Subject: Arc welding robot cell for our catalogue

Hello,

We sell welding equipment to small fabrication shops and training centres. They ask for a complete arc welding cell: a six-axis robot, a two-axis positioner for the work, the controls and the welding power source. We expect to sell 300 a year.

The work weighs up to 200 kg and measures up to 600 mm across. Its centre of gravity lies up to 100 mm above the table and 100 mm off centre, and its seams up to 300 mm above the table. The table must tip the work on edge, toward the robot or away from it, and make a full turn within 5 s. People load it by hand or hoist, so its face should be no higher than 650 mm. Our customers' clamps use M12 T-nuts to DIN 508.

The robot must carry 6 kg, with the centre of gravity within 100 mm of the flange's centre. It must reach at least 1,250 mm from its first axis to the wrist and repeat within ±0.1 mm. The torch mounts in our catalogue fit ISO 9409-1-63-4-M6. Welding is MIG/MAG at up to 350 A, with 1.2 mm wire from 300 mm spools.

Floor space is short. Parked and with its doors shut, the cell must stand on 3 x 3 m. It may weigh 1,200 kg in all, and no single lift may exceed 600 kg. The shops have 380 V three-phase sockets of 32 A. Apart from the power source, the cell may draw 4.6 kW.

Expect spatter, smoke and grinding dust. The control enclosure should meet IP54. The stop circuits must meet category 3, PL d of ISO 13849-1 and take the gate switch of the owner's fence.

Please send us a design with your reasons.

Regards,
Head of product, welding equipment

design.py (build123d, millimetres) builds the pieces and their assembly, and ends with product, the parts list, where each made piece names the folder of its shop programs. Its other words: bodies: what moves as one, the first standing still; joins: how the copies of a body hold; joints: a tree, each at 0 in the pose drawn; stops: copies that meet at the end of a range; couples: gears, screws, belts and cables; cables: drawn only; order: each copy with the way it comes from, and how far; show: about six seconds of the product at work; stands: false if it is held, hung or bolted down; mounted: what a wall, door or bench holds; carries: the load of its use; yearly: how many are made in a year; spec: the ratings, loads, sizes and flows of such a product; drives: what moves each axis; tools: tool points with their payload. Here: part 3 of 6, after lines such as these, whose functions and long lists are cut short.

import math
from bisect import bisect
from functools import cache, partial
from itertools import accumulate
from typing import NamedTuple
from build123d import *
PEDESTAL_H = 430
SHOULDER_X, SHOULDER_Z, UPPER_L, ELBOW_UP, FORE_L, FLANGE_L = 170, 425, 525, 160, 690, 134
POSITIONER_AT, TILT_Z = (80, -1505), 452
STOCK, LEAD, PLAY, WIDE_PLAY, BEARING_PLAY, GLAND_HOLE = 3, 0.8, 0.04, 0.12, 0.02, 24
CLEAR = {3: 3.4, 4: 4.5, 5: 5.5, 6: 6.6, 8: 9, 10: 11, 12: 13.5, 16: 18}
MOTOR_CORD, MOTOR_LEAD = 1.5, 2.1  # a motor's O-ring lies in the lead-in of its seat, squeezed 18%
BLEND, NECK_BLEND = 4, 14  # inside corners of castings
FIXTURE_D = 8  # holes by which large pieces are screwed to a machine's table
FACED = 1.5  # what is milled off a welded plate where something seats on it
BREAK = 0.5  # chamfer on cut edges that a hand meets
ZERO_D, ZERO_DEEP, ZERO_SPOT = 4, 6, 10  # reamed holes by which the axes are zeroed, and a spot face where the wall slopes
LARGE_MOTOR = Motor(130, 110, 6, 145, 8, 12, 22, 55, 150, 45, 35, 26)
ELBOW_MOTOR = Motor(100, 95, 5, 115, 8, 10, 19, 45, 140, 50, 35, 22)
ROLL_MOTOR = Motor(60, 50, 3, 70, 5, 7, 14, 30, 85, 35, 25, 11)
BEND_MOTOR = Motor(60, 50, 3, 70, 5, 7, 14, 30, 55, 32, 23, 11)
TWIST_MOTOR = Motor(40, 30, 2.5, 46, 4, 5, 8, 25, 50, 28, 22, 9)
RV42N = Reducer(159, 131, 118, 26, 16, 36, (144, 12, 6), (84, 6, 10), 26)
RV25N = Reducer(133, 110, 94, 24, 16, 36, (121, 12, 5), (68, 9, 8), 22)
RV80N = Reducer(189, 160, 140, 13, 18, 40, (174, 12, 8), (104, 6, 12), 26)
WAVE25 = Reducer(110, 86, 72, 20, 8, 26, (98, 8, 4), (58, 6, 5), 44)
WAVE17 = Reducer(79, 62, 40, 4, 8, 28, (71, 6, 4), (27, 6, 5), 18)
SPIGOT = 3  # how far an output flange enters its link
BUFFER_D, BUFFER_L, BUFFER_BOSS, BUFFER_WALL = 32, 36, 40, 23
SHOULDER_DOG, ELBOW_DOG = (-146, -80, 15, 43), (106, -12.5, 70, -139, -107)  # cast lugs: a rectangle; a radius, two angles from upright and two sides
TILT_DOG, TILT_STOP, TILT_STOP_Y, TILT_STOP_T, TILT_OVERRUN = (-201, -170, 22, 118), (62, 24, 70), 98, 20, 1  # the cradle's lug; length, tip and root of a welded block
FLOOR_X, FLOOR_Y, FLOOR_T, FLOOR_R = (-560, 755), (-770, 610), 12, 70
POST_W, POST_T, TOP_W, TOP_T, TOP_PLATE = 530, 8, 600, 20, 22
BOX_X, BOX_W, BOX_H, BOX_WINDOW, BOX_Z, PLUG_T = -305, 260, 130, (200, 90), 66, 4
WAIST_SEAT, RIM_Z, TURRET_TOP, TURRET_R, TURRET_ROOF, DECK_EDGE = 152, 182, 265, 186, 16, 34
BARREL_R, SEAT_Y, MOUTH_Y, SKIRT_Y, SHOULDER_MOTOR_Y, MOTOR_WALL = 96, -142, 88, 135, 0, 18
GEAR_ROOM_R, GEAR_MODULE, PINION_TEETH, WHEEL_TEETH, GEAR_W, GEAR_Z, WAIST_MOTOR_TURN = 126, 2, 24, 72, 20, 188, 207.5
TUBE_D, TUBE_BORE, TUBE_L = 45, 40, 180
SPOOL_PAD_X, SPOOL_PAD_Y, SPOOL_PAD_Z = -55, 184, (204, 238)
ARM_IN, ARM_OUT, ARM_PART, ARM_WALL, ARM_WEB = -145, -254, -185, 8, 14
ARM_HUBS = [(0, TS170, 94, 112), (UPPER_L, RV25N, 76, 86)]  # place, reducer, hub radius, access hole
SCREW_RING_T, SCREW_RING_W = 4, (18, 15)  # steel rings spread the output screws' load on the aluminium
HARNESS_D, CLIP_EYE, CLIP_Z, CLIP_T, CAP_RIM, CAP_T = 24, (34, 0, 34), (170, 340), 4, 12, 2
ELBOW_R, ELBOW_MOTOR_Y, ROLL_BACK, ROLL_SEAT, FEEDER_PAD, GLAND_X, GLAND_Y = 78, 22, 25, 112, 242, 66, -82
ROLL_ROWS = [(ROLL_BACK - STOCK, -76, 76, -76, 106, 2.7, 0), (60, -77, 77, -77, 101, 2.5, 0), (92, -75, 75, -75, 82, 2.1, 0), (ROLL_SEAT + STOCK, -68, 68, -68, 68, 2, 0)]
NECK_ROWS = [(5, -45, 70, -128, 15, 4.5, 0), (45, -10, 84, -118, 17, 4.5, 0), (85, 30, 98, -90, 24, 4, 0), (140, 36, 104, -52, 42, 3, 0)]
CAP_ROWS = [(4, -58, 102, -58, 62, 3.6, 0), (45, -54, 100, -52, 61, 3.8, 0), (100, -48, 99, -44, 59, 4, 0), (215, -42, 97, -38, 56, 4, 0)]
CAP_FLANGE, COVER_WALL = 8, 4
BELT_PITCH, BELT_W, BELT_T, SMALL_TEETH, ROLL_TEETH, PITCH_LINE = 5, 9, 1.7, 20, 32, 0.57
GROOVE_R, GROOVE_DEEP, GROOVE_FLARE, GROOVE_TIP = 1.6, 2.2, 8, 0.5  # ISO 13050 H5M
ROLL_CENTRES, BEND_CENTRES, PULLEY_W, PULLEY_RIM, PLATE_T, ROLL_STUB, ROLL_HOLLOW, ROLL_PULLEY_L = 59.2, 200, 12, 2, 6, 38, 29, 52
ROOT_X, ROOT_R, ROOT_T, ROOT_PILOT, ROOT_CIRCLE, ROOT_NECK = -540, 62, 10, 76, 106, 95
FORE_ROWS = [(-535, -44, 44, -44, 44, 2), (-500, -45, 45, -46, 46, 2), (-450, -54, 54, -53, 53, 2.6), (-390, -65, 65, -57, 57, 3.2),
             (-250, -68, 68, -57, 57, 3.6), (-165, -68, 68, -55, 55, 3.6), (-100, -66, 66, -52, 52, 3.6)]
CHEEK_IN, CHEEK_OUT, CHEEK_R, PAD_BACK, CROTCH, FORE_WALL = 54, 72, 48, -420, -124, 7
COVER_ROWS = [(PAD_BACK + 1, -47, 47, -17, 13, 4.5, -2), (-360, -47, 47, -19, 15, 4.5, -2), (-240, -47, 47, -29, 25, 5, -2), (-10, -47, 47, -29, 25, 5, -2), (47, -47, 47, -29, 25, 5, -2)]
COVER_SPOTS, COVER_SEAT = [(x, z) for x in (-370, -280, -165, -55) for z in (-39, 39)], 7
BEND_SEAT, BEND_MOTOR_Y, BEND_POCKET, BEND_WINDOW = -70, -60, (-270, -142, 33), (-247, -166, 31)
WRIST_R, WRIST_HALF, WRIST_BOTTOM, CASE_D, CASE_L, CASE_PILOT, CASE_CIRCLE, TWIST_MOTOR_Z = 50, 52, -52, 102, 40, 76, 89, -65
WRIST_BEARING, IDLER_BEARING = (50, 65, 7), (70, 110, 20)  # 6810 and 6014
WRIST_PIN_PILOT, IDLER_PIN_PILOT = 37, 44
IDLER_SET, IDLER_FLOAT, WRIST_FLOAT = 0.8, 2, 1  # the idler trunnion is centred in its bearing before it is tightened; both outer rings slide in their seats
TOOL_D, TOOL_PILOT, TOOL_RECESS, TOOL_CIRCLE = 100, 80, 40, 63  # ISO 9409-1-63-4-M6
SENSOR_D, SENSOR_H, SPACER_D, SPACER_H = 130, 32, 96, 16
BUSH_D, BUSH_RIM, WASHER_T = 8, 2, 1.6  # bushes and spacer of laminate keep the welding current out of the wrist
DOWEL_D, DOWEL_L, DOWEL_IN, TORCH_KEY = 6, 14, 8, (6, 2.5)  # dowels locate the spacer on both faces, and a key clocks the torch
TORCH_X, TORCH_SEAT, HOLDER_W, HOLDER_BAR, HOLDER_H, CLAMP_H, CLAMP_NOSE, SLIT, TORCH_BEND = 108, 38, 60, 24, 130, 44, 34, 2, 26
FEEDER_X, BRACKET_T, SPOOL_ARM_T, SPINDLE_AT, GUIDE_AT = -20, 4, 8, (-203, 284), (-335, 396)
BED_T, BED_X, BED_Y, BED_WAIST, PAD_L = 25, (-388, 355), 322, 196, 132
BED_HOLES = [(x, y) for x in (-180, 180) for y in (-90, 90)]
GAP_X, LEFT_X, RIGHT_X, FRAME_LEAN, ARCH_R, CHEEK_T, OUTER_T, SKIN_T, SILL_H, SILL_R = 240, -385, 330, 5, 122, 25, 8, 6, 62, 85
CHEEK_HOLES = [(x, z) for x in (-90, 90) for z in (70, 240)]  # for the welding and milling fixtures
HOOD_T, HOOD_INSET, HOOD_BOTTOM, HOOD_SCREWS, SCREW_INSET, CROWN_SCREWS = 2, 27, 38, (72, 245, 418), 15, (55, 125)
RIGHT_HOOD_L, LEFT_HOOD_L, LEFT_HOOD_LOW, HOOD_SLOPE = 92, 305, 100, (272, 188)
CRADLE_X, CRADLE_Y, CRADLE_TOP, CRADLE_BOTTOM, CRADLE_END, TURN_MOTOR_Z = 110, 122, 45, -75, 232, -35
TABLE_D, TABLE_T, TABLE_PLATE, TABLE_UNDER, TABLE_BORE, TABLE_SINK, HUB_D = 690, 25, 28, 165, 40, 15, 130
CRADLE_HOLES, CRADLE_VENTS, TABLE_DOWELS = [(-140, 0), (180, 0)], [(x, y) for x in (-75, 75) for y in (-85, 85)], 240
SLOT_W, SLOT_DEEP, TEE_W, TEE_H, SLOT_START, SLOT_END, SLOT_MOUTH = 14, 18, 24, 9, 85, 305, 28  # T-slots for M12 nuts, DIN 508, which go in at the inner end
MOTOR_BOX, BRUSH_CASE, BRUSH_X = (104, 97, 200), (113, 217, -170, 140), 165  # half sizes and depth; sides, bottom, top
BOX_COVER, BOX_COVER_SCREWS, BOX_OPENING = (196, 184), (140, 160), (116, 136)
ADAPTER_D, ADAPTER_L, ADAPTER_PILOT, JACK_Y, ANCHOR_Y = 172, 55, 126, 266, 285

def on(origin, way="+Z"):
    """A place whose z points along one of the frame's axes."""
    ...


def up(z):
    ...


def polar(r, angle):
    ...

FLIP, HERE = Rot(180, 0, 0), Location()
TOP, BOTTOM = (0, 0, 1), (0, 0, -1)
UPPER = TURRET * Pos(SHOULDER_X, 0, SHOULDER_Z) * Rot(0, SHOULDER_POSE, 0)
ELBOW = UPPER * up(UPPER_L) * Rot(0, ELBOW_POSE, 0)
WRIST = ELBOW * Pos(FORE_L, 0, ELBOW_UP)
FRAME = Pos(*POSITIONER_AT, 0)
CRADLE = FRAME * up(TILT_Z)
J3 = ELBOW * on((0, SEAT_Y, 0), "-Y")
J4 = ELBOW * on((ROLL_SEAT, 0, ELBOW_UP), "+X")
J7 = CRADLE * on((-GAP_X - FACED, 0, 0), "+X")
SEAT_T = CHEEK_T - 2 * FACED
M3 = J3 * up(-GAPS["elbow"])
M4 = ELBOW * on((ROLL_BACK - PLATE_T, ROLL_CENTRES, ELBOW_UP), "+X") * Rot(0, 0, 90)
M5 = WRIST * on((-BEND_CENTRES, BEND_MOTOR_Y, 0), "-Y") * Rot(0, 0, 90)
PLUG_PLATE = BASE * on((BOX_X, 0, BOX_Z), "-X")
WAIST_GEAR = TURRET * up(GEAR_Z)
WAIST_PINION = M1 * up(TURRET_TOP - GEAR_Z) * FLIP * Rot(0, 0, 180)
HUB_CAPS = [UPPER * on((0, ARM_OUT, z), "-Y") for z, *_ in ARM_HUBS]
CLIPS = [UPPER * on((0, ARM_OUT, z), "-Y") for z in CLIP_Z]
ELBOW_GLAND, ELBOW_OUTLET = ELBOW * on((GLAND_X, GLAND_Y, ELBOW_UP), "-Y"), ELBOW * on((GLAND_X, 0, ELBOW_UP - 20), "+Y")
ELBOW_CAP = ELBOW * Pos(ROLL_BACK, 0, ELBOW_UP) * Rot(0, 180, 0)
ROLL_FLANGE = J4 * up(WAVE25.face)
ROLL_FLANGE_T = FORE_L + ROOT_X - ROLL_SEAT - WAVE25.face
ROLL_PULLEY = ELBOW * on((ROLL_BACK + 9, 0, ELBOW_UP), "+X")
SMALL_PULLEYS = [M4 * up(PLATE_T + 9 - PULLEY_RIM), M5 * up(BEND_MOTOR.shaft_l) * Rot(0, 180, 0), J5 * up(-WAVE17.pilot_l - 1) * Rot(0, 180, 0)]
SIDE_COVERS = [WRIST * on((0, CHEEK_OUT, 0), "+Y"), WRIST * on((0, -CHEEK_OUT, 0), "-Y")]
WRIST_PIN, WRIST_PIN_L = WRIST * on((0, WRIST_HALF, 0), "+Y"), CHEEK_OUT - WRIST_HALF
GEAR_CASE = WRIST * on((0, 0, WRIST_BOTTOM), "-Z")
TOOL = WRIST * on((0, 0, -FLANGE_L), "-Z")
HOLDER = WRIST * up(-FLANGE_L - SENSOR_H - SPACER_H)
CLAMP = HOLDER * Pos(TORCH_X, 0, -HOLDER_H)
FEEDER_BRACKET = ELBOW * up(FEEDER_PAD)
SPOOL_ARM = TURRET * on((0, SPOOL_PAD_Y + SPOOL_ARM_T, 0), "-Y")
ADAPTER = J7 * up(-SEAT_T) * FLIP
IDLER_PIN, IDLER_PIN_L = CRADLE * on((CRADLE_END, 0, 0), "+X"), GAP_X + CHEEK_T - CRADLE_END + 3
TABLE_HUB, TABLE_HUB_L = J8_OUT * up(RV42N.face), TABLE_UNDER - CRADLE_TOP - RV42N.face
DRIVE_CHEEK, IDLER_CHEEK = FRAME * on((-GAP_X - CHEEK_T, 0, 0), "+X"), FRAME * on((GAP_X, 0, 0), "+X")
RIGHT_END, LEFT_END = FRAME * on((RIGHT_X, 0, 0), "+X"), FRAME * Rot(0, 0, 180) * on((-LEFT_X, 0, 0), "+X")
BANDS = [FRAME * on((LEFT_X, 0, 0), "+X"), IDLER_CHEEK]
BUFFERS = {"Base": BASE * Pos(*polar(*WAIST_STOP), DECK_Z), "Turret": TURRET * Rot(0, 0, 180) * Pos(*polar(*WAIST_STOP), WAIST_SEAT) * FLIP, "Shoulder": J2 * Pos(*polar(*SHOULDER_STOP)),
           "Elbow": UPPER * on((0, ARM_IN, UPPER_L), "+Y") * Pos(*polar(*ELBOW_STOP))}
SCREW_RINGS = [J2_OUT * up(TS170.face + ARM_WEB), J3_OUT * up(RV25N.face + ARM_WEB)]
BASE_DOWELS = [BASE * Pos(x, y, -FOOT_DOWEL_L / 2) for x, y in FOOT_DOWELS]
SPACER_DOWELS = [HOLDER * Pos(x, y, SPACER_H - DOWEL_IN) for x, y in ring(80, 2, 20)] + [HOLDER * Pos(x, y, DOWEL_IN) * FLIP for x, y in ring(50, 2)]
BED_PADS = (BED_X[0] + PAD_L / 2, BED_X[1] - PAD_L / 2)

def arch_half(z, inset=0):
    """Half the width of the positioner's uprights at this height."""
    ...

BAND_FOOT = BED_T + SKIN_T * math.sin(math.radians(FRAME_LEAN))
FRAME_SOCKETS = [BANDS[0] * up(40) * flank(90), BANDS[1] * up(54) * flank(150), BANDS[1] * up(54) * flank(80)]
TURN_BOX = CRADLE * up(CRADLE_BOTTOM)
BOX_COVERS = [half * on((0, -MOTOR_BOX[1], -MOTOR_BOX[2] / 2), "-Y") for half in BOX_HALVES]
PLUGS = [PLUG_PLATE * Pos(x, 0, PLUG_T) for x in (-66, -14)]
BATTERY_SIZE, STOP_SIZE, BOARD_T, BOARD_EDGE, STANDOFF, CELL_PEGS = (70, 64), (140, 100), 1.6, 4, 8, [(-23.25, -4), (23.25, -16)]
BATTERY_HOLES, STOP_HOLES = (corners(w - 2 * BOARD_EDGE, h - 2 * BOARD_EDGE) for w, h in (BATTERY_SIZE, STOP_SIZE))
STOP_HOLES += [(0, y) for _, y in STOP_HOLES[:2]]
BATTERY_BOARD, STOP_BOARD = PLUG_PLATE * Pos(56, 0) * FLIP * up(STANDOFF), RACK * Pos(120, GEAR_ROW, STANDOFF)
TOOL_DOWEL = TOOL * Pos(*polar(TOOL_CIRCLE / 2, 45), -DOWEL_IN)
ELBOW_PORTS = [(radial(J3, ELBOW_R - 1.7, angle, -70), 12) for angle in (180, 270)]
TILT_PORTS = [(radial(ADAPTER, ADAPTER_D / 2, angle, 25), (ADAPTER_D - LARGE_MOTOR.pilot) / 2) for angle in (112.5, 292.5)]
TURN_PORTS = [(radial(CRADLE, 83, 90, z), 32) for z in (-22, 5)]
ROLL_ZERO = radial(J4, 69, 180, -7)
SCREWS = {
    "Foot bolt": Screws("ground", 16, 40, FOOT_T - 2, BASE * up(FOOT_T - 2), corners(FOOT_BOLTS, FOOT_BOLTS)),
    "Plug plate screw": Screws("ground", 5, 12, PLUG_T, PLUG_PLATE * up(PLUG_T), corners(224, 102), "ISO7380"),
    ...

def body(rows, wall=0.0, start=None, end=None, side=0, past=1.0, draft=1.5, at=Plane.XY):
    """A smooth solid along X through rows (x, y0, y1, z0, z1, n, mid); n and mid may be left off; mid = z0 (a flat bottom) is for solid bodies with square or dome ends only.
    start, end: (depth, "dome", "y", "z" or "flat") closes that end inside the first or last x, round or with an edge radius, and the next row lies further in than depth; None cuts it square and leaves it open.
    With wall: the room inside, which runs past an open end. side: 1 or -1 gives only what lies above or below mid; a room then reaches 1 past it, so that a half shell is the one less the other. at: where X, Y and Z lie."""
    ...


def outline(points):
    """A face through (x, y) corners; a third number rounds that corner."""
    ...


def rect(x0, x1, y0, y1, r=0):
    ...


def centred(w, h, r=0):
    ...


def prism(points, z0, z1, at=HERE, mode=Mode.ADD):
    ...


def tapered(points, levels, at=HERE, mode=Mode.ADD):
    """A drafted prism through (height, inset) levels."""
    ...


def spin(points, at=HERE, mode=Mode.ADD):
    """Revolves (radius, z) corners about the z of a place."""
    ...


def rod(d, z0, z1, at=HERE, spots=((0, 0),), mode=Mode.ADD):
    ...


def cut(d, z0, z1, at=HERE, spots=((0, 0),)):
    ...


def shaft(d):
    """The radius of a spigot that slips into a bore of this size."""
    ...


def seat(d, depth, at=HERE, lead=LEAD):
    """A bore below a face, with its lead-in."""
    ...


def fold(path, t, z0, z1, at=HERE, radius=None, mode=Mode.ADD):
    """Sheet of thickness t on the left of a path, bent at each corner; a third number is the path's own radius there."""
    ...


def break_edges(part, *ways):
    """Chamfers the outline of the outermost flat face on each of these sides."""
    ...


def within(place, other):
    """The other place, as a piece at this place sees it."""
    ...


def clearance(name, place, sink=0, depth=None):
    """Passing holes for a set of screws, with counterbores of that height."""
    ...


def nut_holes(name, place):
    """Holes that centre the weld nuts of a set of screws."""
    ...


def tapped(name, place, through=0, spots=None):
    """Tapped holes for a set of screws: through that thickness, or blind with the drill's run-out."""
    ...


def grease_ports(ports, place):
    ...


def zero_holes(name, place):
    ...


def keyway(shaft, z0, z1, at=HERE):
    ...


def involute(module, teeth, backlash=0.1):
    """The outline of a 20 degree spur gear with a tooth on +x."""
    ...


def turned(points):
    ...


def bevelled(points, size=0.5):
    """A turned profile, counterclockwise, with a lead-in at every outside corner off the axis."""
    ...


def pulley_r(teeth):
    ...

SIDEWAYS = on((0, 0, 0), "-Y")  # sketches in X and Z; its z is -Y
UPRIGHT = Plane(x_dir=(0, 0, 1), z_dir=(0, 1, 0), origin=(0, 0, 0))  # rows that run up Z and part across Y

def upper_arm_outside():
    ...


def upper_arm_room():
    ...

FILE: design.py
def make_upper_arm():
    with BuildPart() as p:
        add(upper_arm_outside())
        add(upper_arm_room(), mode=Mode.SUBTRACT)
        for z, unit, hub, hole in ARM_HUBS:
            inner, outer, face = on((0, 0, z), "+Y"), on((0, 0, z), "-Y"), SEAT_Y - unit.face
            cut(2 * hub + 6, ARM_IN, ARM_IN + 10, inner)
            cut(unit.flange + 5, face + SPIGOT, ARM_IN + 1, inner)
            seat(unit.carrier, SPIGOT, inner * up(face + SPIGOT))
            cut(hole + 2 * CAP_RIM + 8, -ARM_OUT, -ARM_OUT + 10, outer)
            cut(hole - 2, ARM_WEB - face, ARM_WEB - face + 6, outer)
        for place in CLIPS:
            cut(44, 0, 10, within(UPPER, place))
        for name in ("Shoulder output screw", "Elbow output screw"):
            clearance(name, UPPER)
        for name in ("Shoulder cap screw", "Elbow hub screw"):
            tapped(name, UPPER)
        tapped("Conduit clip screw", UPPER, through=18)
        cut(BUFFER_BOSS, 0, 10, within(UPPER, BUFFERS["Elbow"]))
        tapped("Elbow buffer screw", UPPER, through=BUFFER_WALL)
        zero_holes("Upper arm", UPPER)
    return p.part


ROLL_AXIS = Plane((0, 0, ELBOW_UP), x_dir=(1, 0, 0), z_dir=(0, 1, 0))
ROLL_OPENING = rect(-52, ROLL_CENTRES + 30, -33, 33, 30)


def elbow_dog():
    """The lug that meets the elbow's buffer at both ends of the range, from the side."""
    r, first, last = ELBOW_DOG[:3]
    half = (last - first) / 4
    return [polar(ELBOW_R - 10, 90 - last), (*polar(r, 90 - last), 4), *[(*polar(r / math.cos(math.radians(half)), 90 - last + k * half), 0.85 * r) for k in (1, 3)], (*polar(r, 90 - first), 4), polar(ELBOW_R - 10, 90 - first)]


@cache
def elbow_outside():
    end = SEAT_Y - STOCK
    with BuildPart() as p:
        spin([(0, end), (ELBOW_R - 3.5, end), (ELBOW_R, 0), (ELBOW_R - 1, ELBOW_MOTOR_Y + STOCK), (0, ELBOW_MOTOR_Y + STOCK)], on((0, 0, 0), "+Y"))
        add(body(NECK_ROWS, at=UPRIGHT))
        fillet(p.edges(Select.NEW), NECK_BLEND)
        add(body(ROLL_ROWS, at=ROLL_AXIS))
        tapered(rect(38, 98, FEEDER_PAD - 40, FEEDER_PAD + STOCK + 1, 6), [(-38, 1.5), (0, 0), (38, 1.5)], SIDEWAYS)
        fillet(p.edges(Select.NEW), BLEND)
        spin([(0, GLAND_Y - 2), (30, GLAND_Y - 2), (33, GLAND_Y + 22), (0, GLAND_Y + 22)], on((GLAND_X, 0, ELBOW_UP), "+Y"))
        fillet(p.edges(Select.NEW), BLEND)
        tapered(elbow_dog(), [(-ELBOW_DOG[4], 0), (-ELBOW_DOG[3], 0.8)], SIDEWAYS)
    return p.part


@cache
def elbow_rooms():
    """The roll drive's room with the neck's, and the elbow's gear room."""
    roll, across = on((0, 0, ELBOW_UP), "+X"), on((0, 0, 0), "+Y")
    with BuildPart() as neck:
        add(body(NECK_ROWS, 10, at=UPRIGHT))
        cut(2 * ELBOW_R - 6, -200, 200, across)
    with BuildPart() as upper:
        add(body(ROLL_ROWS, 10, at=ROLL_AXIS))
        prism(centred(300, 300), 0, ROLL_BACK + 14, roll, Mode.SUBTRACT)
        prism(centred(300, 300), ROLL_SEAT - 20, 200, roll, Mode.SUBTRACT)
        prism(centred(90, 40), 0, 200, roll * Pos(0, FEEDER_PAD - ELBOW_UP), Mode.SUBTRACT)
        add(neck.part)
        prism(ROLL_OPENING, ROLL_BACK - STOCK - 1, ROLL_BACK + 16, roll)
        rod(WAVE25.body - 2 * STOCK, ROLL_SEAT - 22, ROLL_SEAT + STOCK + 1, roll)
    with BuildPart() as lower:
        reducer, motor, r = RV25N.body / 2 - STOCK, ELBOW_MOTOR.pilot / 2 - STOCK, ELBOW_R - 13
        spin([(0, SEAT_Y - STOCK - 1), (reducer, SEAT_Y - STOCK - 1), (reducer, SEAT_Y + 22), (r - 1, SEAT_Y + 28, 6), (r + 1, 0, 8), (motor, 4), (motor, ELBOW_MOTOR_Y + STOCK + 1), (0, ELBOW_MOTOR_Y + STOCK + 1)], across)
    return upper.part, lower.part


def make_elbow_housing():
    reducer, motor, roll = within(ELBOW, J3), within(ELBOW, M3) * FLIP, within(ELBOW, J4)
    gland, outlet = within(ELBOW, ELBOW_GLAND), within(ELBOW, ELBOW_OUTLET)
    with BuildPart() as p:
        add(elbow_outside())
        add(elbow_rooms(), mode=Mode.SUBTRACT)
        for at, d in ((reducer, 2 * ELBOW_R + 2), (motor, 2 * ELBOW_R + 2), (roll, 160), (gland, 76)):
            cut(d, 0, 10, at)
        seat(RV25N.body, 27, reducer)
        seat(ELBOW_MOTOR.pilot, 22, motor, MOTOR_LEAD)
        seat(WAVE25.body, 22, roll)
        prism(rect(-90, 120, -79, 90), ROLL_BACK - 10, ROLL_BACK, on((0, 0, ELBOW_UP), "+X"), Mode.SUBTRACT)
        cut(140, FEEDER_PAD, FEEDER_PAD + 10, Pos(68, 0))
        seat(32, 26, gland)
        cut(20, 70, 120, outlet)  # way of the elbow motor's leads
        grease_ports(ELBOW_PORTS, ELBOW)
        cut(ZERO_SPOT, 0, 6, within(ELBOW, ROLL_ZERO))
        zero_holes("Elbow housing", ELBOW)
        for name in ("Elbow case screw", "Roll case screw", "Feeder bracket screw", "Harness socket screw"):
            tapped(name, ELBOW)
        tapped("Elbow motor screw", ELBOW, through=22)
        tapped("Roll plate screw", ELBOW, through=14)
        tapped("Elbow cap screw", ELBOW)
    return p.part


CAP_ENDS = dict(end=(16, "flat"), draft=0)
CAP_RIM_OUTLINE = [(-76, -76, 68), (106, -76, 64), (106, 76, 64), (-76, 76, 68)]


@cache
def elbow_cap_casting():
    with BuildPart() as outside:
        add(body(CAP_ROWS, **CAP_ENDS))
        tapered(CAP_RIM_OUTLINE, [(-2, 0), (CAP_FLANGE - 2, 0.4), (CAP_FLANGE, 2)], on((0, 0, 0), "+X"))
    return outside.part, body(CAP_ROWS, COVER_WALL, past=8, **CAP_ENDS)


def make_elbow_cap():
    outside, room = elbow_cap_casting()
    with BuildPart() as p:
        add(outside)
        add(room, mode=Mode.SUBTRACT)
        cut(300, -10, 0, on((0, 0, 0), "+X"))
        clearance("Elbow cap screw", ELBOW_CAP)
    return p.part


FORE_PAD = rect(PAD_BACK, CHEEK_R, -CHEEK_R, CHEEK_R, CHEEK_R)


@cache
def forearm_outside():
    side, along = CHEEK_OUT + STOCK, on((0, 0, 0), "+X")
    with BuildPart() as pad:
        prism(FORE_PAD, -side, side, SIDEWAYS)
        prism([(side, 0), (side - 1.5, 60), (1.5 - side, 60), (-side, 0), (1.5 - side, -60), (side - 1.5, -60)], PAD_BACK - 1, CHEEK_R + 1, along, Mode.INTERSECT)
    with BuildPart() as p:
        add(body(FORE_ROWS))
        add(pad.part)
        spin([(0, ROOT_X - STOCK - 1.5), (ROOT_R, ROOT_X - STOCK), (ROOT_R, ROOT_X + ROOT_T + STOCK), (40, ROOT_X + ROOT_T + 9), (0, ROOT_X + ROOT_T + 9)], along)
        tapered(rect(CROTCH, 100, -CHEEK_IN, CHEEK_IN, 16), [(-70, -1.8), (0, 0), (70, -1.8)], mode=Mode.SUBTRACT)
    return p.part


@cache
def forearm_room():
    along = on((0, 0, 0), "+X")
    with BuildPart() as p:
        add(body(FORE_ROWS, FORE_WALL))
        prism(centred(200, 200), CROTCH - 10, 0, along, Mode.SUBTRACT)
        prism(centred(200, 200), ROOT_X - 10, ROOT_X + 24, along, Mode.SUBTRACT)
        prism(rect(BEND_POCKET[0] - 6, 0, -60, 60), -BEND_MOTOR_Y - 12, 90, SIDEWAYS, Mode.SUBTRACT)  # land for the motor plate
        rod(ROOT_PILOT - 2 * STOCK, ROOT_X - STOCK - 3, ROOT_X + 26, along)
        prism(rect(BEND_WINDOW[0], BEND_WINDOW[1], -BEND_WINDOW[2], BEND_WINDOW[2], 4), 40, CHEEK_OUT + STOCK + 1, SIDEWAYS)
        prism(rect(-340, -146, -28, 28, 20), -CHEEK_OUT - STOCK - 1, -45, SIDEWAYS)  # cable window
    return p.part


def make_forearm():
    root, far, near = on((ROOT_X, 0, 0), "-X"), within(WRIST, SIDE_COVERS[1]), within(WRIST, SIDE_COVERS[0])
    x0, x1, half = BEND_POCKET
    with BuildPart() as p:
        add(forearm_outside())
        add(forearm_room(), mode=Mode.SUBTRACT)
        for at in (root, far, near):
            cut(1000, 0, 10, at)
        break_edges(p, *[Plane(at).z_dir for at in (root, far, near)])
        seat(ROOT_PILOT, 6, root)
        prism(rect(x0, x1, -half, half, 6), -CHEEK_OUT - BEND_MOTOR_Y, 1, far, Mode.SUBTRACT)
        flange = -CHEEK_OUT - BEND_SEAT - WAVE17.flange_t
        cut(WAVE17.flange + 2, flange, 1, far)
        seat(WAVE17.body, 10, far * up(flange))
        seat(WRIST_BEARING[1] + BEARING_PLAY, WRIST_BEARING[2] + 3 + WRIST_FLOAT, near)
        cut(WRIST_BEARING[1] - 4, -20, 0, near)
        spin(rect(ROOT_NECK / 2, ROOT_R + 5, -ROOT_T - 10, -ROOT_T), root, Mode.SUBTRACT)
        clearance("Forearm screw", WRIST)
        zero_holes("Forearm", WRIST)
        tapped("Bend case screw", WRIST, through=9)
        tapped("Bend plate screw", WRIST, through=12)
        for name in ("Near cover screw", "Far cover screw"):
            tapped(name, WRIST)
    return p.part


COVER_ENDS = dict(start=(47, "z"), end=(47, "z"), side=1, draft=2)


@cache
def side_cover_casting():
    with BuildPart() as room:
        add(body(COVER_ROWS, COVER_WALL, **COVER_ENDS))
        for x, y in COVER_SPOTS:
            spin([(0, -4), (6.2, -4), (7, 30), (0, 30)], Pos(x, y), Mode.SUBTRACT)
    return body(COVER_ROWS, **COVER_ENDS), room.part


def make_side_cover():
    outside, room = side_cover_casting()
    with BuildPart() as p:
        add(outside)
        add(room, mode=Mode.SUBTRACT)
        cut(1000, -10, 0)
        clearance("Near cover screw", SIDE_COVERS[0], sink=20)
    return p.part


@cache
def wrist_outside():
    side = WRIST_HALF + 2
    with BuildPart() as p:
        spin([(0, -side), (40, -side), (WRIST_R - 1.5, 12 - side, 14), (WRIST_R, 0), (WRIST_R - 1.5, side - 12, 14), (40, side), (0, side)], on((0, 0, 0), "+Y"))
        spin([(0, WRIST_BOTTOM - 2), (CASE_D / 2, WRIST_BOTTOM - 2), (CASE_D / 2, WRIST_BOTTOM + 10, 30), (43, -10), (0, -10)])
    return p.part


@cache
def wrist_room():
    with BuildPart() as p:
        prism([(-23, WRIST_BOTTOM - 3), (23, WRIST_BOTTOM - 3), (23, 37, 4), (-23, 37, 4)], -36, 33, SIDEWAYS)
    return p.part


def make_wrist_body():
    far, near, below = on((0, -WRIST_HALF, 0), "-Y"), within(WRIST, WRIST_PIN), on((0, 0, WRIST_BOTTOM), "-Z")
    recess = WRIST_HALF + BEND_SEAT + WAVE17.face - SPIGOT
    with BuildPart() as p:
        add(wrist_outside())
        add(wrist_room(), mode=Mode.SUBTRACT)
        for at in (far, near, below):
            cut(130, 0, 10, at)
        cut(WAVE17.body + 3, -recess, 1, far)
        seat(WAVE17.carrier, SPIGOT, far * up(-recess))
        seat(WRIST_PIN_PILOT, 17, near)
        seat(CASE_PILOT, SPIGOT + 1, below)
        clearance("Bend output screw", WRIST)
        zero_holes("Wrist body", WRIST)
        for name in ("Wrist pin screw", "Gear case screw"):
            tapped(name, WRIST)
    return p.part


# Turned pieces: (radius, z) profiles

def trunnion(bearing, length, pilot, bore):
    return bevelled([(bore / 2, -4), (shaft(pilot), -4), (shaft(pilot), 0), (bearing[0] / 2 + 0.005, 0), (bearing[0] / 2 + 0.005, length - 3), (bearing[0] / 2 + 2.5, length - 3), (bearing[0] / 2 + 2.5, length), (bore / 2, length)])


def gear_tip(teeth):
    return GEAR_MODULE * (teeth + 2) / 2


GEAR_PROFILE = bevelled([(30, 0), (gear_tip(WHEEL_TEETH), 0), (gear_tip(WHEEL_TEETH), GEAR_W), (48, GEAR_W), (48, 12), (30, 12)], 0.3)
PINION_PROFILE = bevelled([(11.01, 0), (gear_tip(PINION_TEETH), 0), (gear_tip(PINION_TEETH), GEAR_W + 2), (19, GEAR_W + 2), (19, 62), (11.01, 62)], 0.3)
TUBE_PROFILE = bevelled([(TUBE_BORE / 2, -TUBE_L), (TUBE_D / 2, -TUBE_L), (TUBE_D / 2, -TURRET_ROOF - 2), (shaft(TUBE_D + 1), -TURRET_ROOF - 1), (shaft(TUBE_D + 1), 0), (27, 0), (27, 4), (TUBE_BORE / 2, 4)], 0.3)
SLEEVE_PROFILE = bevelled([(11, -102), (13, -102), (13, 0), (shaft(28), 0), (shaft(28), 7), (17, 7), (17, 9), (11, 9)], 0.4)
SMALL_PULLEY_PROFILE = bevelled([(7.01, 0), (18, 0), (18, PULLEY_RIM), (round(pulley_r(SMALL_TEETH), 2), PULLEY_RIM), (round(pulley_r(SMALL_TEETH), 2), PULLEY_RIM + PULLEY_W), (7.01, PULLEY_RIM + PULLEY_W)], 0.3)
ROLL_PULLEY_PROFILE = bevelled([(ROLL_HOLLOW / 2, 0), (round(pulley_r(ROLL_TEETH), 2), 0), (round(pulley_r(ROLL_TEETH), 2), PULLEY_W), (28, PULLEY_W), (28, PULLEY_W + PULLEY_RIM), (25, PULLEY_W + PULLEY_RIM),
                                (25, ROLL_PULLEY_L), (ROLL_STUB / 2, ROLL_PULLEY_L), (ROLL_STUB / 2, ROLL_PULLEY_L - 25), (ROLL_HOLLOW / 2, ROLL_PULLEY_L - 25)], 0.3)
ROLL_FLANGE_PROFILE = bevelled([(14, 0), (WAVE25.carrier / 2, 0), (WAVE25.carrier / 2, -SPIGOT), (57, -SPIGOT), (57, 2 - WAVE25.face), (ROOT_R, 2 - WAVE25.face), (ROOT_R, ROLL_FLANGE_T), (shaft(ROOT_PILOT), ROLL_FLANGE_T),
                                (shaft(ROOT_PILOT), ROLL_FLANGE_T + 5), (34.5, ROLL_FLANGE_T + 5), (34.5, 7), (14, 7)])
WRIST_PIN_PROFILE = trunnion(WRIST_BEARING, WRIST_PIN_L, WRIST_PIN_PILOT, 26)
IDLER_PIN_PROFILE = trunnion(IDLER_BEARING, IDLER_PIN_L, IDLER_PIN_PILOT - IDLER_SET, 32)
GEAR_CASE_PROFILE = bevelled([(31, -SPIGOT), (shaft(CASE_PILOT), -SPIGOT), (shaft(CASE_PILOT), 0), (CASE_D / 2, 0), (CASE_D / 2, CASE_L), (WAVE17.body / 2, CASE_L), (WAVE17.body / 2, CASE_L - 5),
                              (TWIST_MOTOR.pilot / 2, CASE_L - 5), (TWIST_MOTOR.pilot / 2, WRIST_BOTTOM - TWIST_MOTOR_Z), (31, WRIST_BOTTOM - TWIST_MOTOR_Z)])
TOOL_PROFILE = bevelled([(8, -14), (WAVE17.carrier / 2, -14), (WAVE17.carrier / 2, -14 - SPIGOT), (46, -14 - SPIGOT), (46, -40), (TOOL_D / 2, -40), (TOOL_D / 2, -4), (shaft(TOOL_PILOT), -4), (shaft(TOOL_PILOT), 0),
                         (TOOL_RECESS / 2, 0), (TOOL_RECESS / 2, -6), (8, -6)])
SPACER_PROFILE = bevelled([(15, 0), (SPACER_D / 2, 0), (SPACER_D / 2, SPACER_H), (15, SPACER_H)], 1)
ADAPTER_PROFILE = bevelled([(LARGE_MOTOR.pilot / 2, -2), (shaft(ADAPTER_PILOT), -2), (shaft(ADAPTER_PILOT), 0), (ADAPTER_D / 2, 0), (ADAPTER_D / 2, ADAPTER_L), (LARGE_MOTOR.pilot / 2, ADAPTER_L)])
ADAPTER_PROFILE[-2:] = [(LARGE_MOTOR.pilot / 2 + MOTOR_LEAD, ADAPTER_L), (LARGE_MOTOR.pilot / 2, ADAPTER_L - MOTOR_LEAD)]
HUB_PROFILE = bevelled([(13, 0), (RV42N.carrier / 2, 0), (RV42N.carrier / 2, -SPIGOT), (HUB_D / 2, -SPIGOT), (HUB_D / 2, TABLE_HUB_L), (shaft(TABLE_BORE), TABLE_HUB_L), (shaft(TABLE_BORE), TABLE_HUB_L + 6), (13, TABLE_HUB_L + 6)], LEAD)


def make_turned(profile, place=HERE, passing=(), sunk=(), blind=(), through=(), zero=None):
    """A turned piece with its passing holes, counterbored holes, blind threads, (screws, thickness) through threads and zeroing hole."""
    with BuildPart() as p:
        spin(profile)
        if zero:
            zero_holes(zero, place)
        for name in passing:
            clearance(name, place)
        for name in sunk:
            clearance(name, place, sink=12)
        for name in blind:
            tapped(name, place)
        for name, thickness in through:
            tapped(name, place, thickness)
    return p.part


def set_screw_hole(name, place):
    s = SCREWS[name]
    cut(s.d, -s.length - 1, 8, within(place, s.seat))


def make_waist_gear():
    with BuildPart() as p:
        extrude(involute(GEAR_MODULE, WHEEL_TEETH), GEAR_W, dir=(0, 0, 1))
        cut(96, 12, GEAR_W)
        cut(60, 0, 12)
        clearance("Waist gear screw", WAIST_GEAR)
    return p.part


def make_waist_pinion():
    with BuildPart() as p:
        extrude(involute(GEAR_MODULE, PINION_TEETH), GEAR_W + 2, dir=(0, 0, 1))
        rod(38, GEAR_W + 2, 62)
        cut(LARGE_MOTOR.shaft + 0.02, 0, 62)
        keyway(LARGE_MOTOR.shaft, 0, 62)
        set_screw_hole("Waist pinion screw", WAIST_PINION)
    return p.part


def make_cable_tube():
    return turned(TUBE_PROFILE)


def make_cable_sleeve():
    return turned(SLEEVE_PROFILE)


def belt_groove(teeth):
    """One tooth gap, on +x: a round root, flared flanks and rounded tips, and the air beyond them."""
    r, flare, mouth = pulley_r(teeth), math.radians(GROOVE_FLARE), BELT_PITCH / 2 - 0.2
    apex, land = r - GROOVE_DEEP + GROOVE_R - GROOVE_R / math.sin(flare), math.sqrt(r * r - mouth * mouth) + 0.01
    half = (land - apex) * math.tan(flare)
    return [(apex, 0, GROOVE_R), (land, -half, GROOVE_TIP), (land, -mouth), (r + 6, -mouth), (r + 6, mouth), (land, mouth), (land, half, GROOVE_TIP)]


def belt_grooves(teeth, z0, z1):
    with Locations(*[Rot(0, 0, k * 360 / teeth) for k in range(teeth)]):
        add(Solid.extrude(up(z0) * outline(belt_groove(teeth)), (0, 0, z1 - z0)), mode=Mode.SUBTRACT)


def make_small_pulley():
    with BuildPart() as p:
        spin(SMALL_PULLEY_PROFILE)
        belt_grooves(SMALL_TEETH, PULLEY_RIM, PULLEY_RIM + PULLEY_W)
        keyway(14, 0, PULLEY_RIM + PULLEY_W)
        set_screw_hole("Roll pinion screw", SMALL_PULLEYS[0])
    return p.part


def make_roll_pulley():
    with BuildPart() as p:
        spin(ROLL_PULLEY_PROFILE)
        belt_grooves(ROLL_TEETH, 0, PULLEY_W)
        set_screw_hole("Roll pulley screw", ROLL_PULLEY)
    return p.part


def make_roll_flange():
    return make_turned(ROLL_FLANGE_PROFILE, ROLL_FLANGE, passing=["Roll output screw"], through=[("Forearm screw", ROLL_FLANGE_T + SPIGOT)], zero="Roll flange")


def make_wrist_trunnion():
    return make_turned(WRIST_PIN_PROFILE, WRIST_PIN, passing=["Wrist pin screw"])


def make_gear_case():
    return make_turned(GEAR_CASE_PROFILE, GEAR_CASE, sunk=["Gear case screw"], blind=["Twist motor screw", "Twist case screw"], zero="Gear case")


def make_tool_flange():
    with BuildPart() as p:
        add(make_turned(TOOL_PROFILE, TOOL, passing=["Twist output screw"], through=[("Collision mount screw", 14 + SPIGOT)], zero="Tool flange"))
        cut(DOWEL_D, 0, DOWEL_IN, within(TOOL, TOOL_DOWEL))
        cut(DOWEL_D - 0.2, -1, 0, within(TOOL, TOOL_DOWEL))
    return p.part


def make_torch_spacer():
    with BuildPart() as p:
        add(make_turned(SPACER_PROFILE, HOLDER, passing=["Torch holder screw"]))
        for at in SPACER_DOWELS:
            cut(DOWEL_D - 0.03, 0, DOWEL_IN, within(HOLDER, at))
    return p.part


def make_tilt_adapter():
    with BuildPart() as p:
        add(make_turned(ADAPTER_PROFILE, ADAPTER, sunk=["Tilt adapter screw"], blind=["Tilt motor screw"]))
        cut(6.8, 0, ADAPTER_L, spots=SCREWS["Tilt motor screw"].spots)
        grease_ports(TILT_PORTS, ADAPTER)
    return p.part


def make_idler_trunnion():
    return make_turned(IDLER_PIN_PROFILE, IDLER_PIN, passing=["Idler pin screw"])


def make_table_hub():
    return make_turned(HUB_PROFILE, TABLE_HUB, passing=["Table screw"])


# Milled pieces

HOLDER_SIDE = [(-34, -HOLDER_BAR, 2), (TORCH_X - 54, -HOLDER_BAR, 11), (TORCH_X - 54, -HOLDER_H, 12), (TORCH_X + CLAMP_NOSE, -HOLDER_H, 2), (TORCH_X + CLAMP_NOSE, CLAMP_H - HOLDER_H, 2),
               (TORCH_X - 35, CLAMP_H - HOLDER_H, 11), (TORCH_X - 35, 0, 14), (-34, 0, 2)]

def make_torch_holder():
    """A cranked bar that ends in a slit collar."""
    collar = within(HOLDER, CLAMP)
    with BuildPart() as p:
        prism(HOLDER_SIDE, -HOLDER_W / 2, HOLDER_W / 2, SIDEWAYS)
        seat(TORCH_SEAT, CLAMP_H + 1, collar * up(CLAMP_H))
        prism(rect(-TORCH_SEAT / 2 - TORCH_KEY[1] - 0.3, 0, -TORCH_KEY[0] / 2, TORCH_KEY[0] / 2), -1, CLAMP_H + 1, collar, Mode.SUBTRACT)
        for at in SPACER_DOWELS[2:]:
            cut(DOWEL_D + 0.02, DOWEL_IN, DOWEL_L + 1, within(HOLDER, at))
        prism(rect(0, CLAMP_NOSE + 1, -SLIT / 2, SLIT / 2), -1, CLAMP_H + 1, collar, Mode.SUBTRACT)
        cut(BUSH_D, -HOLDER_BAR, 0, spots=SCREWS["Torch holder screw"].spots)
        clearance("Torch clamp screw", HOLDER, sink=10, depth=22)
        tapped("Torch clamp screw", HOLDER, through=(HOLDER_W - SLIT) / 2)
    return p.part


# Cut and bent sheet of the arm

def make_plate(points, t, place=HERE, passing=(), threads=(), holes=(), windows=()):
    """A flat plate with holes for screws, round (d, spots) holes and windows."""
    with BuildPart() as p:
        prism(points, 0, t)
        for name in passing:
            clearance(name, place)
        for name in threads:
            tapped(name, place, through=t)
        for d, spots in holes:
            cut(d, 0, t, spots=spots)
        for window in windows:
            prism(window, 0, t, mode=Mode.SUBTRACT)
    return p.part


def deburred(blank, *ways):
    with BuildPart() as p:
        add(blank)
        break_edges(p, *ways)
    return p.part


def slot(x, y, d, travel):
    return rect(x - d / 2, x + d / 2, y - (d + travel) / 2, y + (d + travel) / 2, d / 2)


def make_plug_plate():
    posts = [tuple(within(PLUG_PLATE, BATTERY_BOARD * Pos(*q)).position)[:2] for q in BATTERY_HOLES]
    windows = [[(x + within(PLUG_PLATE, at).position.X, y, r) for x, y, r in centred(35, 62, 2)] for at in PLUGS]
    return make_plate(centred(244, 118, 8), PLUG_T, PLUG_PLATE, ["Plug plate screw"], ["Power plug screw", "Signal plug screw"], [(3, posts)], windows)


def make_stop_board():
    return make_plate(centred(*STOP_SIZE), BOARD_T, holes=[(3.2, STOP_HOLES)])


def make_battery_board():
    return make_plate(centred(*BATTERY_SIZE), BOARD_T, holes=[(3.2, BATTERY_HOLES), (2.6, CELL_PEGS)])


def make_hub_cap(k):
    name = ("Shoulder cap screw", "Elbow hub screw")[k]
    with BuildPart() as p:
        rod(ARM_HUBS[k][3] + 2 * CAP_RIM, 0, CAP_T)
        clearance(name, HUB_CAPS[k])
    return p.part


def make_screw_ring(k):
    """It lies under the output screws of the shoulder (0) or the elbow (1)."""
    circle = ARM_HUBS[k][1].out[0]
    with BuildPart() as p:
        rod(circle + SCREW_RING_W[k], 0, SCREW_RING_T)
        cut(circle - SCREW_RING_W[k] - 12, 0, SCREW_RING_T)
        clearance(("Shoulder output screw", "Elbow output screw")[k], SCREW_RINGS[k])
    return p.part


def make_roll_plate():
    """Its slots let the motor slide to tension the belt."""
    points = [(-31, -31, 3), (31, -31, 3), (31, 3, 3), (50, 3, 5), (50, 39, 5), (28, 39, 2), (24, 32, 2), (-24, 32, 2), (-28, 39, 2), (-50, 39, 5), (-50, 3, 5), (-31, 3, 3)]
    return make_plate(points, PLATE_T, M4, threads=["Roll motor screw"], holes=[(ROLL_MOTOR.pilot + 0.3, [(0, 0)])], windows=[slot(x, -y, CLEAR[5], 4) for x, y in SCREWS["Roll plate screw"].spots])


def make_bend_plate():
    return make_plate(rect(-31, 31, -54, 67, 7), PLATE_T, M5, threads=["Bend motor screw"], holes=[(BEND_MOTOR.pilot + 0.3, [(0, 0)])], windows=[slot(x, y, CLEAR[4], 4) for x, y in SCREWS["Bend plate screw"].spots])


def make_feeder_bracket():
    with BuildPart() as p:
        fold([(-52, 28), (-52, 0), (52, 0), (52, 28)], BRACKET_T, -190, 118, on((0, 0, 0), "+X"))
        clearance("Feeder bracket screw", FEEDER_BRACKET)
        clearance("Feeder screw", FEEDER_BRACKET)
    return p.part


def spool_arm_blank():
    (sx, sz), (gx, gz), x = SPINDLE_AT, GUIDE_AT, SPOOL_PAD_X
    points = [(x + 18, SPOOL_PAD_Z[0] - 16, 10), (x + 18, SPOOL_PAD_Z[1] + 16, 10), (sx + 60, SPOOL_PAD_Z[1] + 16, 40), (gx - 2, gz + 28, 12), (gx - 28, gz + 2, 12), (sx + 45, SPOOL_PAD_Z[0] + 4, 50), (x - 30, SPOOL_PAD_Z[0] - 16, 30)]
    return make_plate(points, SPOOL_ARM_T, SPOOL_ARM, ["Spool arm screw", "Spindle screw", "Wire guide screw"])


def make_spool_arm():
    return deburred(spool_arm_blank(), TOP, BOTTOM)


# Pedestal

def floor_blank():
    anchors = [(x, y) for x in (FLOOR_X[0] + 70, FLOOR_X[1] - 70) for y in (FLOOR_Y[0] + 70, FLOOR_Y[1] - 70)]
    return make_plate(rect(*FLOOR_X, *FLOOR_Y, FLOOR_R), FLOOR_T, holes=[(CLEAR[16], anchors)])


def make_floor_plate():
    return deburred(floor_blank(), TOP, BOTTOM)


def make_pedestal_wall():
    return make_plate(rect(-POST_W / 2, POST_W / 2 - POST_T, FLOOR_T, PEDESTAL_H - TOP_T), POST_T)


TOP_DOWELS = [(round(at.position.X, 3), round(at.position.Y, 3)) for at in BASE_DOWELS]


def top_blank(t):
    return make_plate(centred(TOP_W, TOP_W, 12), t, holes=[(200, [(0, 0)])])


def make_pedestal_top():
    """It is faced, and its dowel holes are reamed, once the pedestal is welded."""
    with BuildPart() as p:
        add(top_blank(TOP_T))
        break_edges(p, TOP, BOTTOM)
        cut(FIXTURE_D - 0.02, 0, TOP_T, spots=TOP_DOWELS)
        for name in ("Foot bolt", "Lifting hole plug"):
            tapped(name, up(PEDESTAL_H - TOP_T), through=TOP_T)
    return p.part


# Positioner. Its frame is stress-relieved after welding; then the two seats of the tilt axis are bored in line, and the drive's is faced on both sides.

def arch(inset=0, foot=BED_T):
    """An upright from the end: up one sloping side, round the tilt axis and down the other."""
    half = arch_half(foot, inset)
    return [(half, foot), (0, TILT_Z + (ARCH_R - inset) / math.sin(math.radians(FRAME_LEAN)), ARCH_R - inset), (-half, foot)]


def bed_blank():
    (x0, x1), r = BED_X, 6
    front = [(x0, -BED_Y, r), (x0 + PAD_L, -BED_Y, r), (x0 + PAD_L, -BED_WAIST, 14), (x1 - PAD_L, -BED_WAIST, 14), (x1 - PAD_L, -BED_Y, r), (x1, -BED_Y, r)]
    anchors = [(x + math.copysign(24, x), y) for x in BED_PADS for y in (-ANCHOR_Y, ANCHOR_Y)]
    return make_plate(front + [(x, -y, k) for x, y, k in front[::-1]], BED_T, holes=[(CLEAR[16], anchors)])


def make_bed():
    with BuildPart() as p:
        add(bed_blank())
        break_edges(p, TOP, BOTTOM)
        cut(FIXTURE_D, 0, BED_T, spots=BED_HOLES)
        tapped("Jack screw", FRAME, through=BED_T)
    return p.part


def cheek_blank(bore):
    return make_plate(arch(SKIN_T + 0.1), CHEEK_T, holes=[(bore, [(0, TILT_Z)]), (FIXTURE_D, CHEEK_HOLES)])


def make_drive_cheek():
    with BuildPart() as p:
        add(cheek_blank(ADAPTER_PILOT))
        for at in (J7, ADAPTER):
            cut(RV80N.flange + 5, 0, FACED, within(DRIVE_CHEEK, at))
        seat(RV80N.body, RV80N.pilot_l + 1, within(DRIVE_CHEEK, J7))
        tapped("Tilt case screw", DRIVE_CHEEK, through=SEAT_T)
        tapped("Tilt adapter screw", DRIVE_CHEEK, through=SEAT_T - RV80N.pilot_l - 1)
        zero_holes("Drive cheek", DRIVE_CHEEK)
    return p.part


def make_tilt_stop():
    length, tip, root = TILT_STOP
    return make_plate([(0, 0), (0, -root), (length, -tip, 6), (length, 0, 2)], TILT_STOP_T)


def make_idler_cheek():
    with BuildPart() as p:
        add(cheek_blank(IDLER_BEARING[1] - 10))
        seat(IDLER_BEARING[1] + BEARING_PLAY, IDLER_BEARING[2] + IDLER_FLOAT, Pos(0, TILT_Z, CHEEK_T))
    return p.part


def make_outer_cheek():
    window = [(*q[:2], q[2] if len(q) > 2 else 10) for q in arch(33, BED_T + 25)]
    return make_plate(arch(SKIN_T + 0.1), OUTER_T, RIGHT_END * up(-OUTER_T), threads=["Right hood screw", "Right crown screw"], windows=[window])


BAND_OUTLINE, BAND_W = arch(0, BAND_FOOT), (-LEFT_X - GAP_X, RIGHT_X - GAP_X)


def band_blank(k):
    """The skin of the drive's upright (0) or the idler's (1)."""
    with BuildPart() as p:
        fold(BAND_OUTLINE, SKIN_T, 0, BAND_W[k])
        for at in (FRAME_SOCKETS[:1], FRAME_SOCKETS[1:])[k]:
            cut(GLAND_HOLE, -SKIN_T - 1, 1, within(BANDS[k], at))
        if k == 0:
            nut_holes("Earth screw", BANDS[0])
    return p.part


def make_band(k):
    with BuildPart() as p:
        add(band_blank(k))
        ends = p.edges().group_by(Axis.Z)
        skin = outline(BAND_OUTLINE).outer_wire()
        chamfer([e for e in ends[0] + ends[-1] if e.length > 2 * SKIN_T and skin.distance_to(((e @ 0.5).X, (e @ 0.5).Y, 0)) < BREAK], BREAK)
    return p.part


def sill_blank():
    horn, top = GAP_X - 7, SILL_H + SILL_R + 3
    return make_plate([(-GAP_X, 0), (GAP_X, 0), (GAP_X, top), (horn, top), (horn, SILL_H, SILL_R), (-horn, SILL_H, SILL_R), (-horn, top), (-GAP_X, top)], SKIN_T)


def make_sill():
    return deburred(sill_blank(), TOP, BOTTOM)


def hood_wrap(length):
    """The rolled wall of an end hood, with a screw flange on each side."""
    fold(arch(HOOD_INSET, HOOD_BOTTOM), HOOD_T, 2 * HOOD_T, length)
    low, high = HOOD_SCREWS[0] - 20, HOOD_SCREWS[-1] + 16
    for side in (-1, 1):
        at = Pos(side * arch_half(low, HOOD_INSET), low) * Rot(0, 0, side * FRAME_LEAN) * on((0, 0, 0), "-Y")
        path = [(0, 20), (0, HOOD_T), (side * (HOOD_INSET - 4), HOOD_T)]
        fold(path[::-side], HOOD_T, low - high, 0, at)
    clearance("Right hood screw", RIGHT_END)


def make_right_hood():
    with BuildPart() as p:
        hood_wrap(RIGHT_HOOD_L)
    return p.part


def make_hood_crown():
    """The hoods' flange where their wall is rolled."""
    with BuildPart() as p:
        fold(arch(4, TILT_Z - 10), HOOD_INSET + HOOD_T - 4, 0, 2 * HOOD_T)
        clearance("Right crown screw", RIGHT_END)
    return p.part


def make_right_hood_end():
    return make_plate(arch(HOOD_INSET + HOOD_T + 0.05, HOOD_BOTTOM), HOOD_T)


HOOD_BACK = [(LEFT_HOOD_LOW, HOOD_BOTTOM), (LEFT_HOOD_LOW, HOOD_SLOPE[1]), (LEFT_HOOD_L, HOOD_SLOPE[0]), (LEFT_HOOD_L, 600)]
HOOD_SIDE = Rot(0, -90, 0)  # sketches in a hood's length and height


def make_left_hood():
    with BuildPart() as p:
        hood_wrap(LEFT_HOOD_L)
        prism([(LEFT_HOOD_LOW, 0), (LEFT_HOOD_L + 1, 0), (LEFT_HOOD_L + 1, HOOD_SLOPE[0]), HOOD_BACK[2], (*HOOD_BACK[1], 4)], -200, 200, HOOD_SIDE, Mode.SUBTRACT)
    return p.part


def make_left_hood_end():
    with BuildPart() as p:
        fold(HOOD_BACK, HOOD_T, -200, 200, HOOD_SIDE, radius=4)
        prism(arch(HOOD_INSET + HOOD_T + 0.05, 0), 0, LEFT_HOOD_L + 1, mode=Mode.INTERSECT)
    return p.part


@cache
def cradle_outside():
    along, left, x = on((0, 0, 0), "+X"), RV80N.face - SPIGOT - GAP_X - FACED - STOCK, CRADLE_X
    with BuildPart() as p:
        tapered(centred(2 * x, 2 * CRADLE_Y, 14), [(CRADLE_BOTTOM - STOCK, 1.5), (0, 0), (CRADLE_TOP + STOCK, 1)])
        spin([(0, left - 2), (74.5, left - 2), (74.5, left + 32, 6), (43, 2 - x), (0, 4 - x)], along)
        prism([(left - 3, -80), (left + 0.5, -80), (left - 1.5, 0), (left + 0.5, 80), (left - 3, 80)], -80, 80, SIDEWAYS, Mode.SUBTRACT)
        spin([(0, x - 4), (44, x - 4), (42, CRADLE_END + STOCK), (0, CRADLE_END + STOCK + 1.5)], along)
        tapered(rect(x - 10, BRUSH_CASE[0] + STOCK, -104, -60, 4), [(-58, 1.2), (0, 0), (38, 0.8)])
        x0, x1, half, top = TILT_DOG
        tapered(rect(x0, x1, -half, half, 4), [(50, -1.3), (top, 0)])
    return p.part


@cache
def cradle_room():
    """The pocket round the motor's boss, its bore, and a hollow in each trunnion."""
    low, boss, bore = CRADLE_BOTTOM - STOCK - 1, LARGE_MOTOR.circle / 2 + 10, LARGE_MOTOR.pilot / 2 - STOCK
    with BuildPart() as p:
        tapered(centred(2 * CRADLE_X - 22, 2 * CRADLE_Y - 24, 40), [(low, 0), (CRADLE_TOP - 20, 2), (CRADLE_TOP - 16, 6)])
        spin([(0, TURN_MOTOR_Z - STOCK), (boss, TURN_MOTOR_Z - STOCK), (boss + 2, CRADLE_TOP), (0, CRADLE_TOP)], mode=Mode.SUBTRACT)
        spin([(0, low + 1), (bore, low + 1), (bore, 0), (bore - 2, CRADLE_TOP + 30), (0, CRADLE_TOP + 30)])
        for x0, x1, half in ((-170, 20 - CRADLE_X, 15), (CRADLE_X - 20, CRADLE_END - 28, 25)):
            tapered(rect(x0, x1, -half, half, 10), [(low, 2), (0, 0), (18, 1), (24, 7)])
    return p.part


def make_cradle():
    left, right = within(CRADLE, J7) * up(RV80N.face - SPIGOT) * FLIP, within(CRADLE, IDLER_PIN)
    with BuildPart() as p:
        add(cradle_outside())
        add(cradle_room(), mode=Mode.SUBTRACT)
        prism(centred(2 * CRADLE_X + 6, 300), CRADLE_TOP, CRADLE_TOP + 10, mode=Mode.SUBTRACT)
        prism(centred(2 * CRADLE_X + 6, 300), CRADLE_BOTTOM - 10, CRADLE_BOTTOM, mode=Mode.SUBTRACT)
        seat(RV42N.body, RV42N.pilot_l + 2, up(CRADLE_TOP))
        cut(172, 0, 10, up(TURN_MOTOR_Z) * FLIP)
        seat(LARGE_MOTOR.pilot, 8, up(TURN_MOTOR_Z) * FLIP, MOTOR_LEAD)
        grease_ports(TURN_PORTS, CRADLE)
        zero_holes("Cradle", CRADLE)
        for at, _ in TURN_PORTS:
            cut(10, 20, 45, within(CRADLE, at))  # way of the key through the outer wall
        cut(170, 0, 10, left)
        seat(RV80N.carrier, SPIGOT, left)
        cut(100, 0, 10, right)
        seat(IDLER_PIN_PILOT, 5, right)
        cut(32, -36, 0, right)
        cut(FIXTURE_D, -80, 80, spots=CRADLE_HOLES + CRADLE_VENTS)
        prism(rect(-112, -57, -70, 50), BRUSH_CASE[0], BRUSH_CASE[0] + 10, on((0, 0, 0), "+X"), Mode.SUBTRACT)
        for name in ("Tilt output screw", "Idler pin screw", "Turn case screw", "Turn motor screw", "Motor box screw", "Brush case screw"):
            tapped(name, CRADLE)
    return p.part


def make_motor_box():
    """One of two halves, which are welded along the bottom."""
    x, y, depth = MOTOR_BOX
    with BuildPart() as p:
        fold([(-CRADLE_Y, -2), (-y, -2), (-y, -depth), (0, -depth)], 2, -x, x, on((0, 0, 0), "+X"))
        clearance("Motor box screw", TURN_BOX)
        prism(centred(*BOX_OPENING, 8), -2, 0, within(TURN_BOX, BOX_COVERS[0]), Mode.SUBTRACT)
        nut_holes("Front cover screw", TURN_BOX)
    return p.part


def make_motor_box_cover():
    """Behind it a hand reaches the turn motor's plugs."""
    return make_plate(centred(*BOX_COVER, 4), 2, BOX_COVERS[0], ["Front cover screw"])


def make_motor_box_side():
    _, y, depth = MOTOR_BOX
    return make_plate([(2 - y, 2 - depth, 2.2), (y - 2, 2 - depth, 2.2), (y - 2, -0.5), (2 - y, -0.5)], 2)


def make_brush_case():
    x0, x1, low, high = BRUSH_CASE
    r = (x1 - x0) / 2 - 6
    with BuildPart() as p:
        fold([(x0, -62), (x0, -CRADLE_Y), (x1, -CRADLE_Y), (x1, 26 - CRADLE_Y)], 3, low, high)
        prism([(x0 + 6, low), (x0 + 6, low - r - 6, r), (x1 - 6, low - r - 6, r), (x1 - 6, low)], CRADLE_Y - 3, CRADLE_Y, SIDEWAYS)
        clearance("Brush case screw", CRADLE)
        clearance("Brush holder screw", CRADLE)
    return p.part


def table_slot(width):
    return rect(SLOT_START - width / 2, SLOT_END + width / 2, -width / 2, width / 2, width / 2)


TABLE_MOUTH = rect(SLOT_START - SLOT_MOUTH / 2, SLOT_START + SLOT_MOUTH / 2, -SLOT_MOUTH / 2, SLOT_MOUTH / 2, 7)
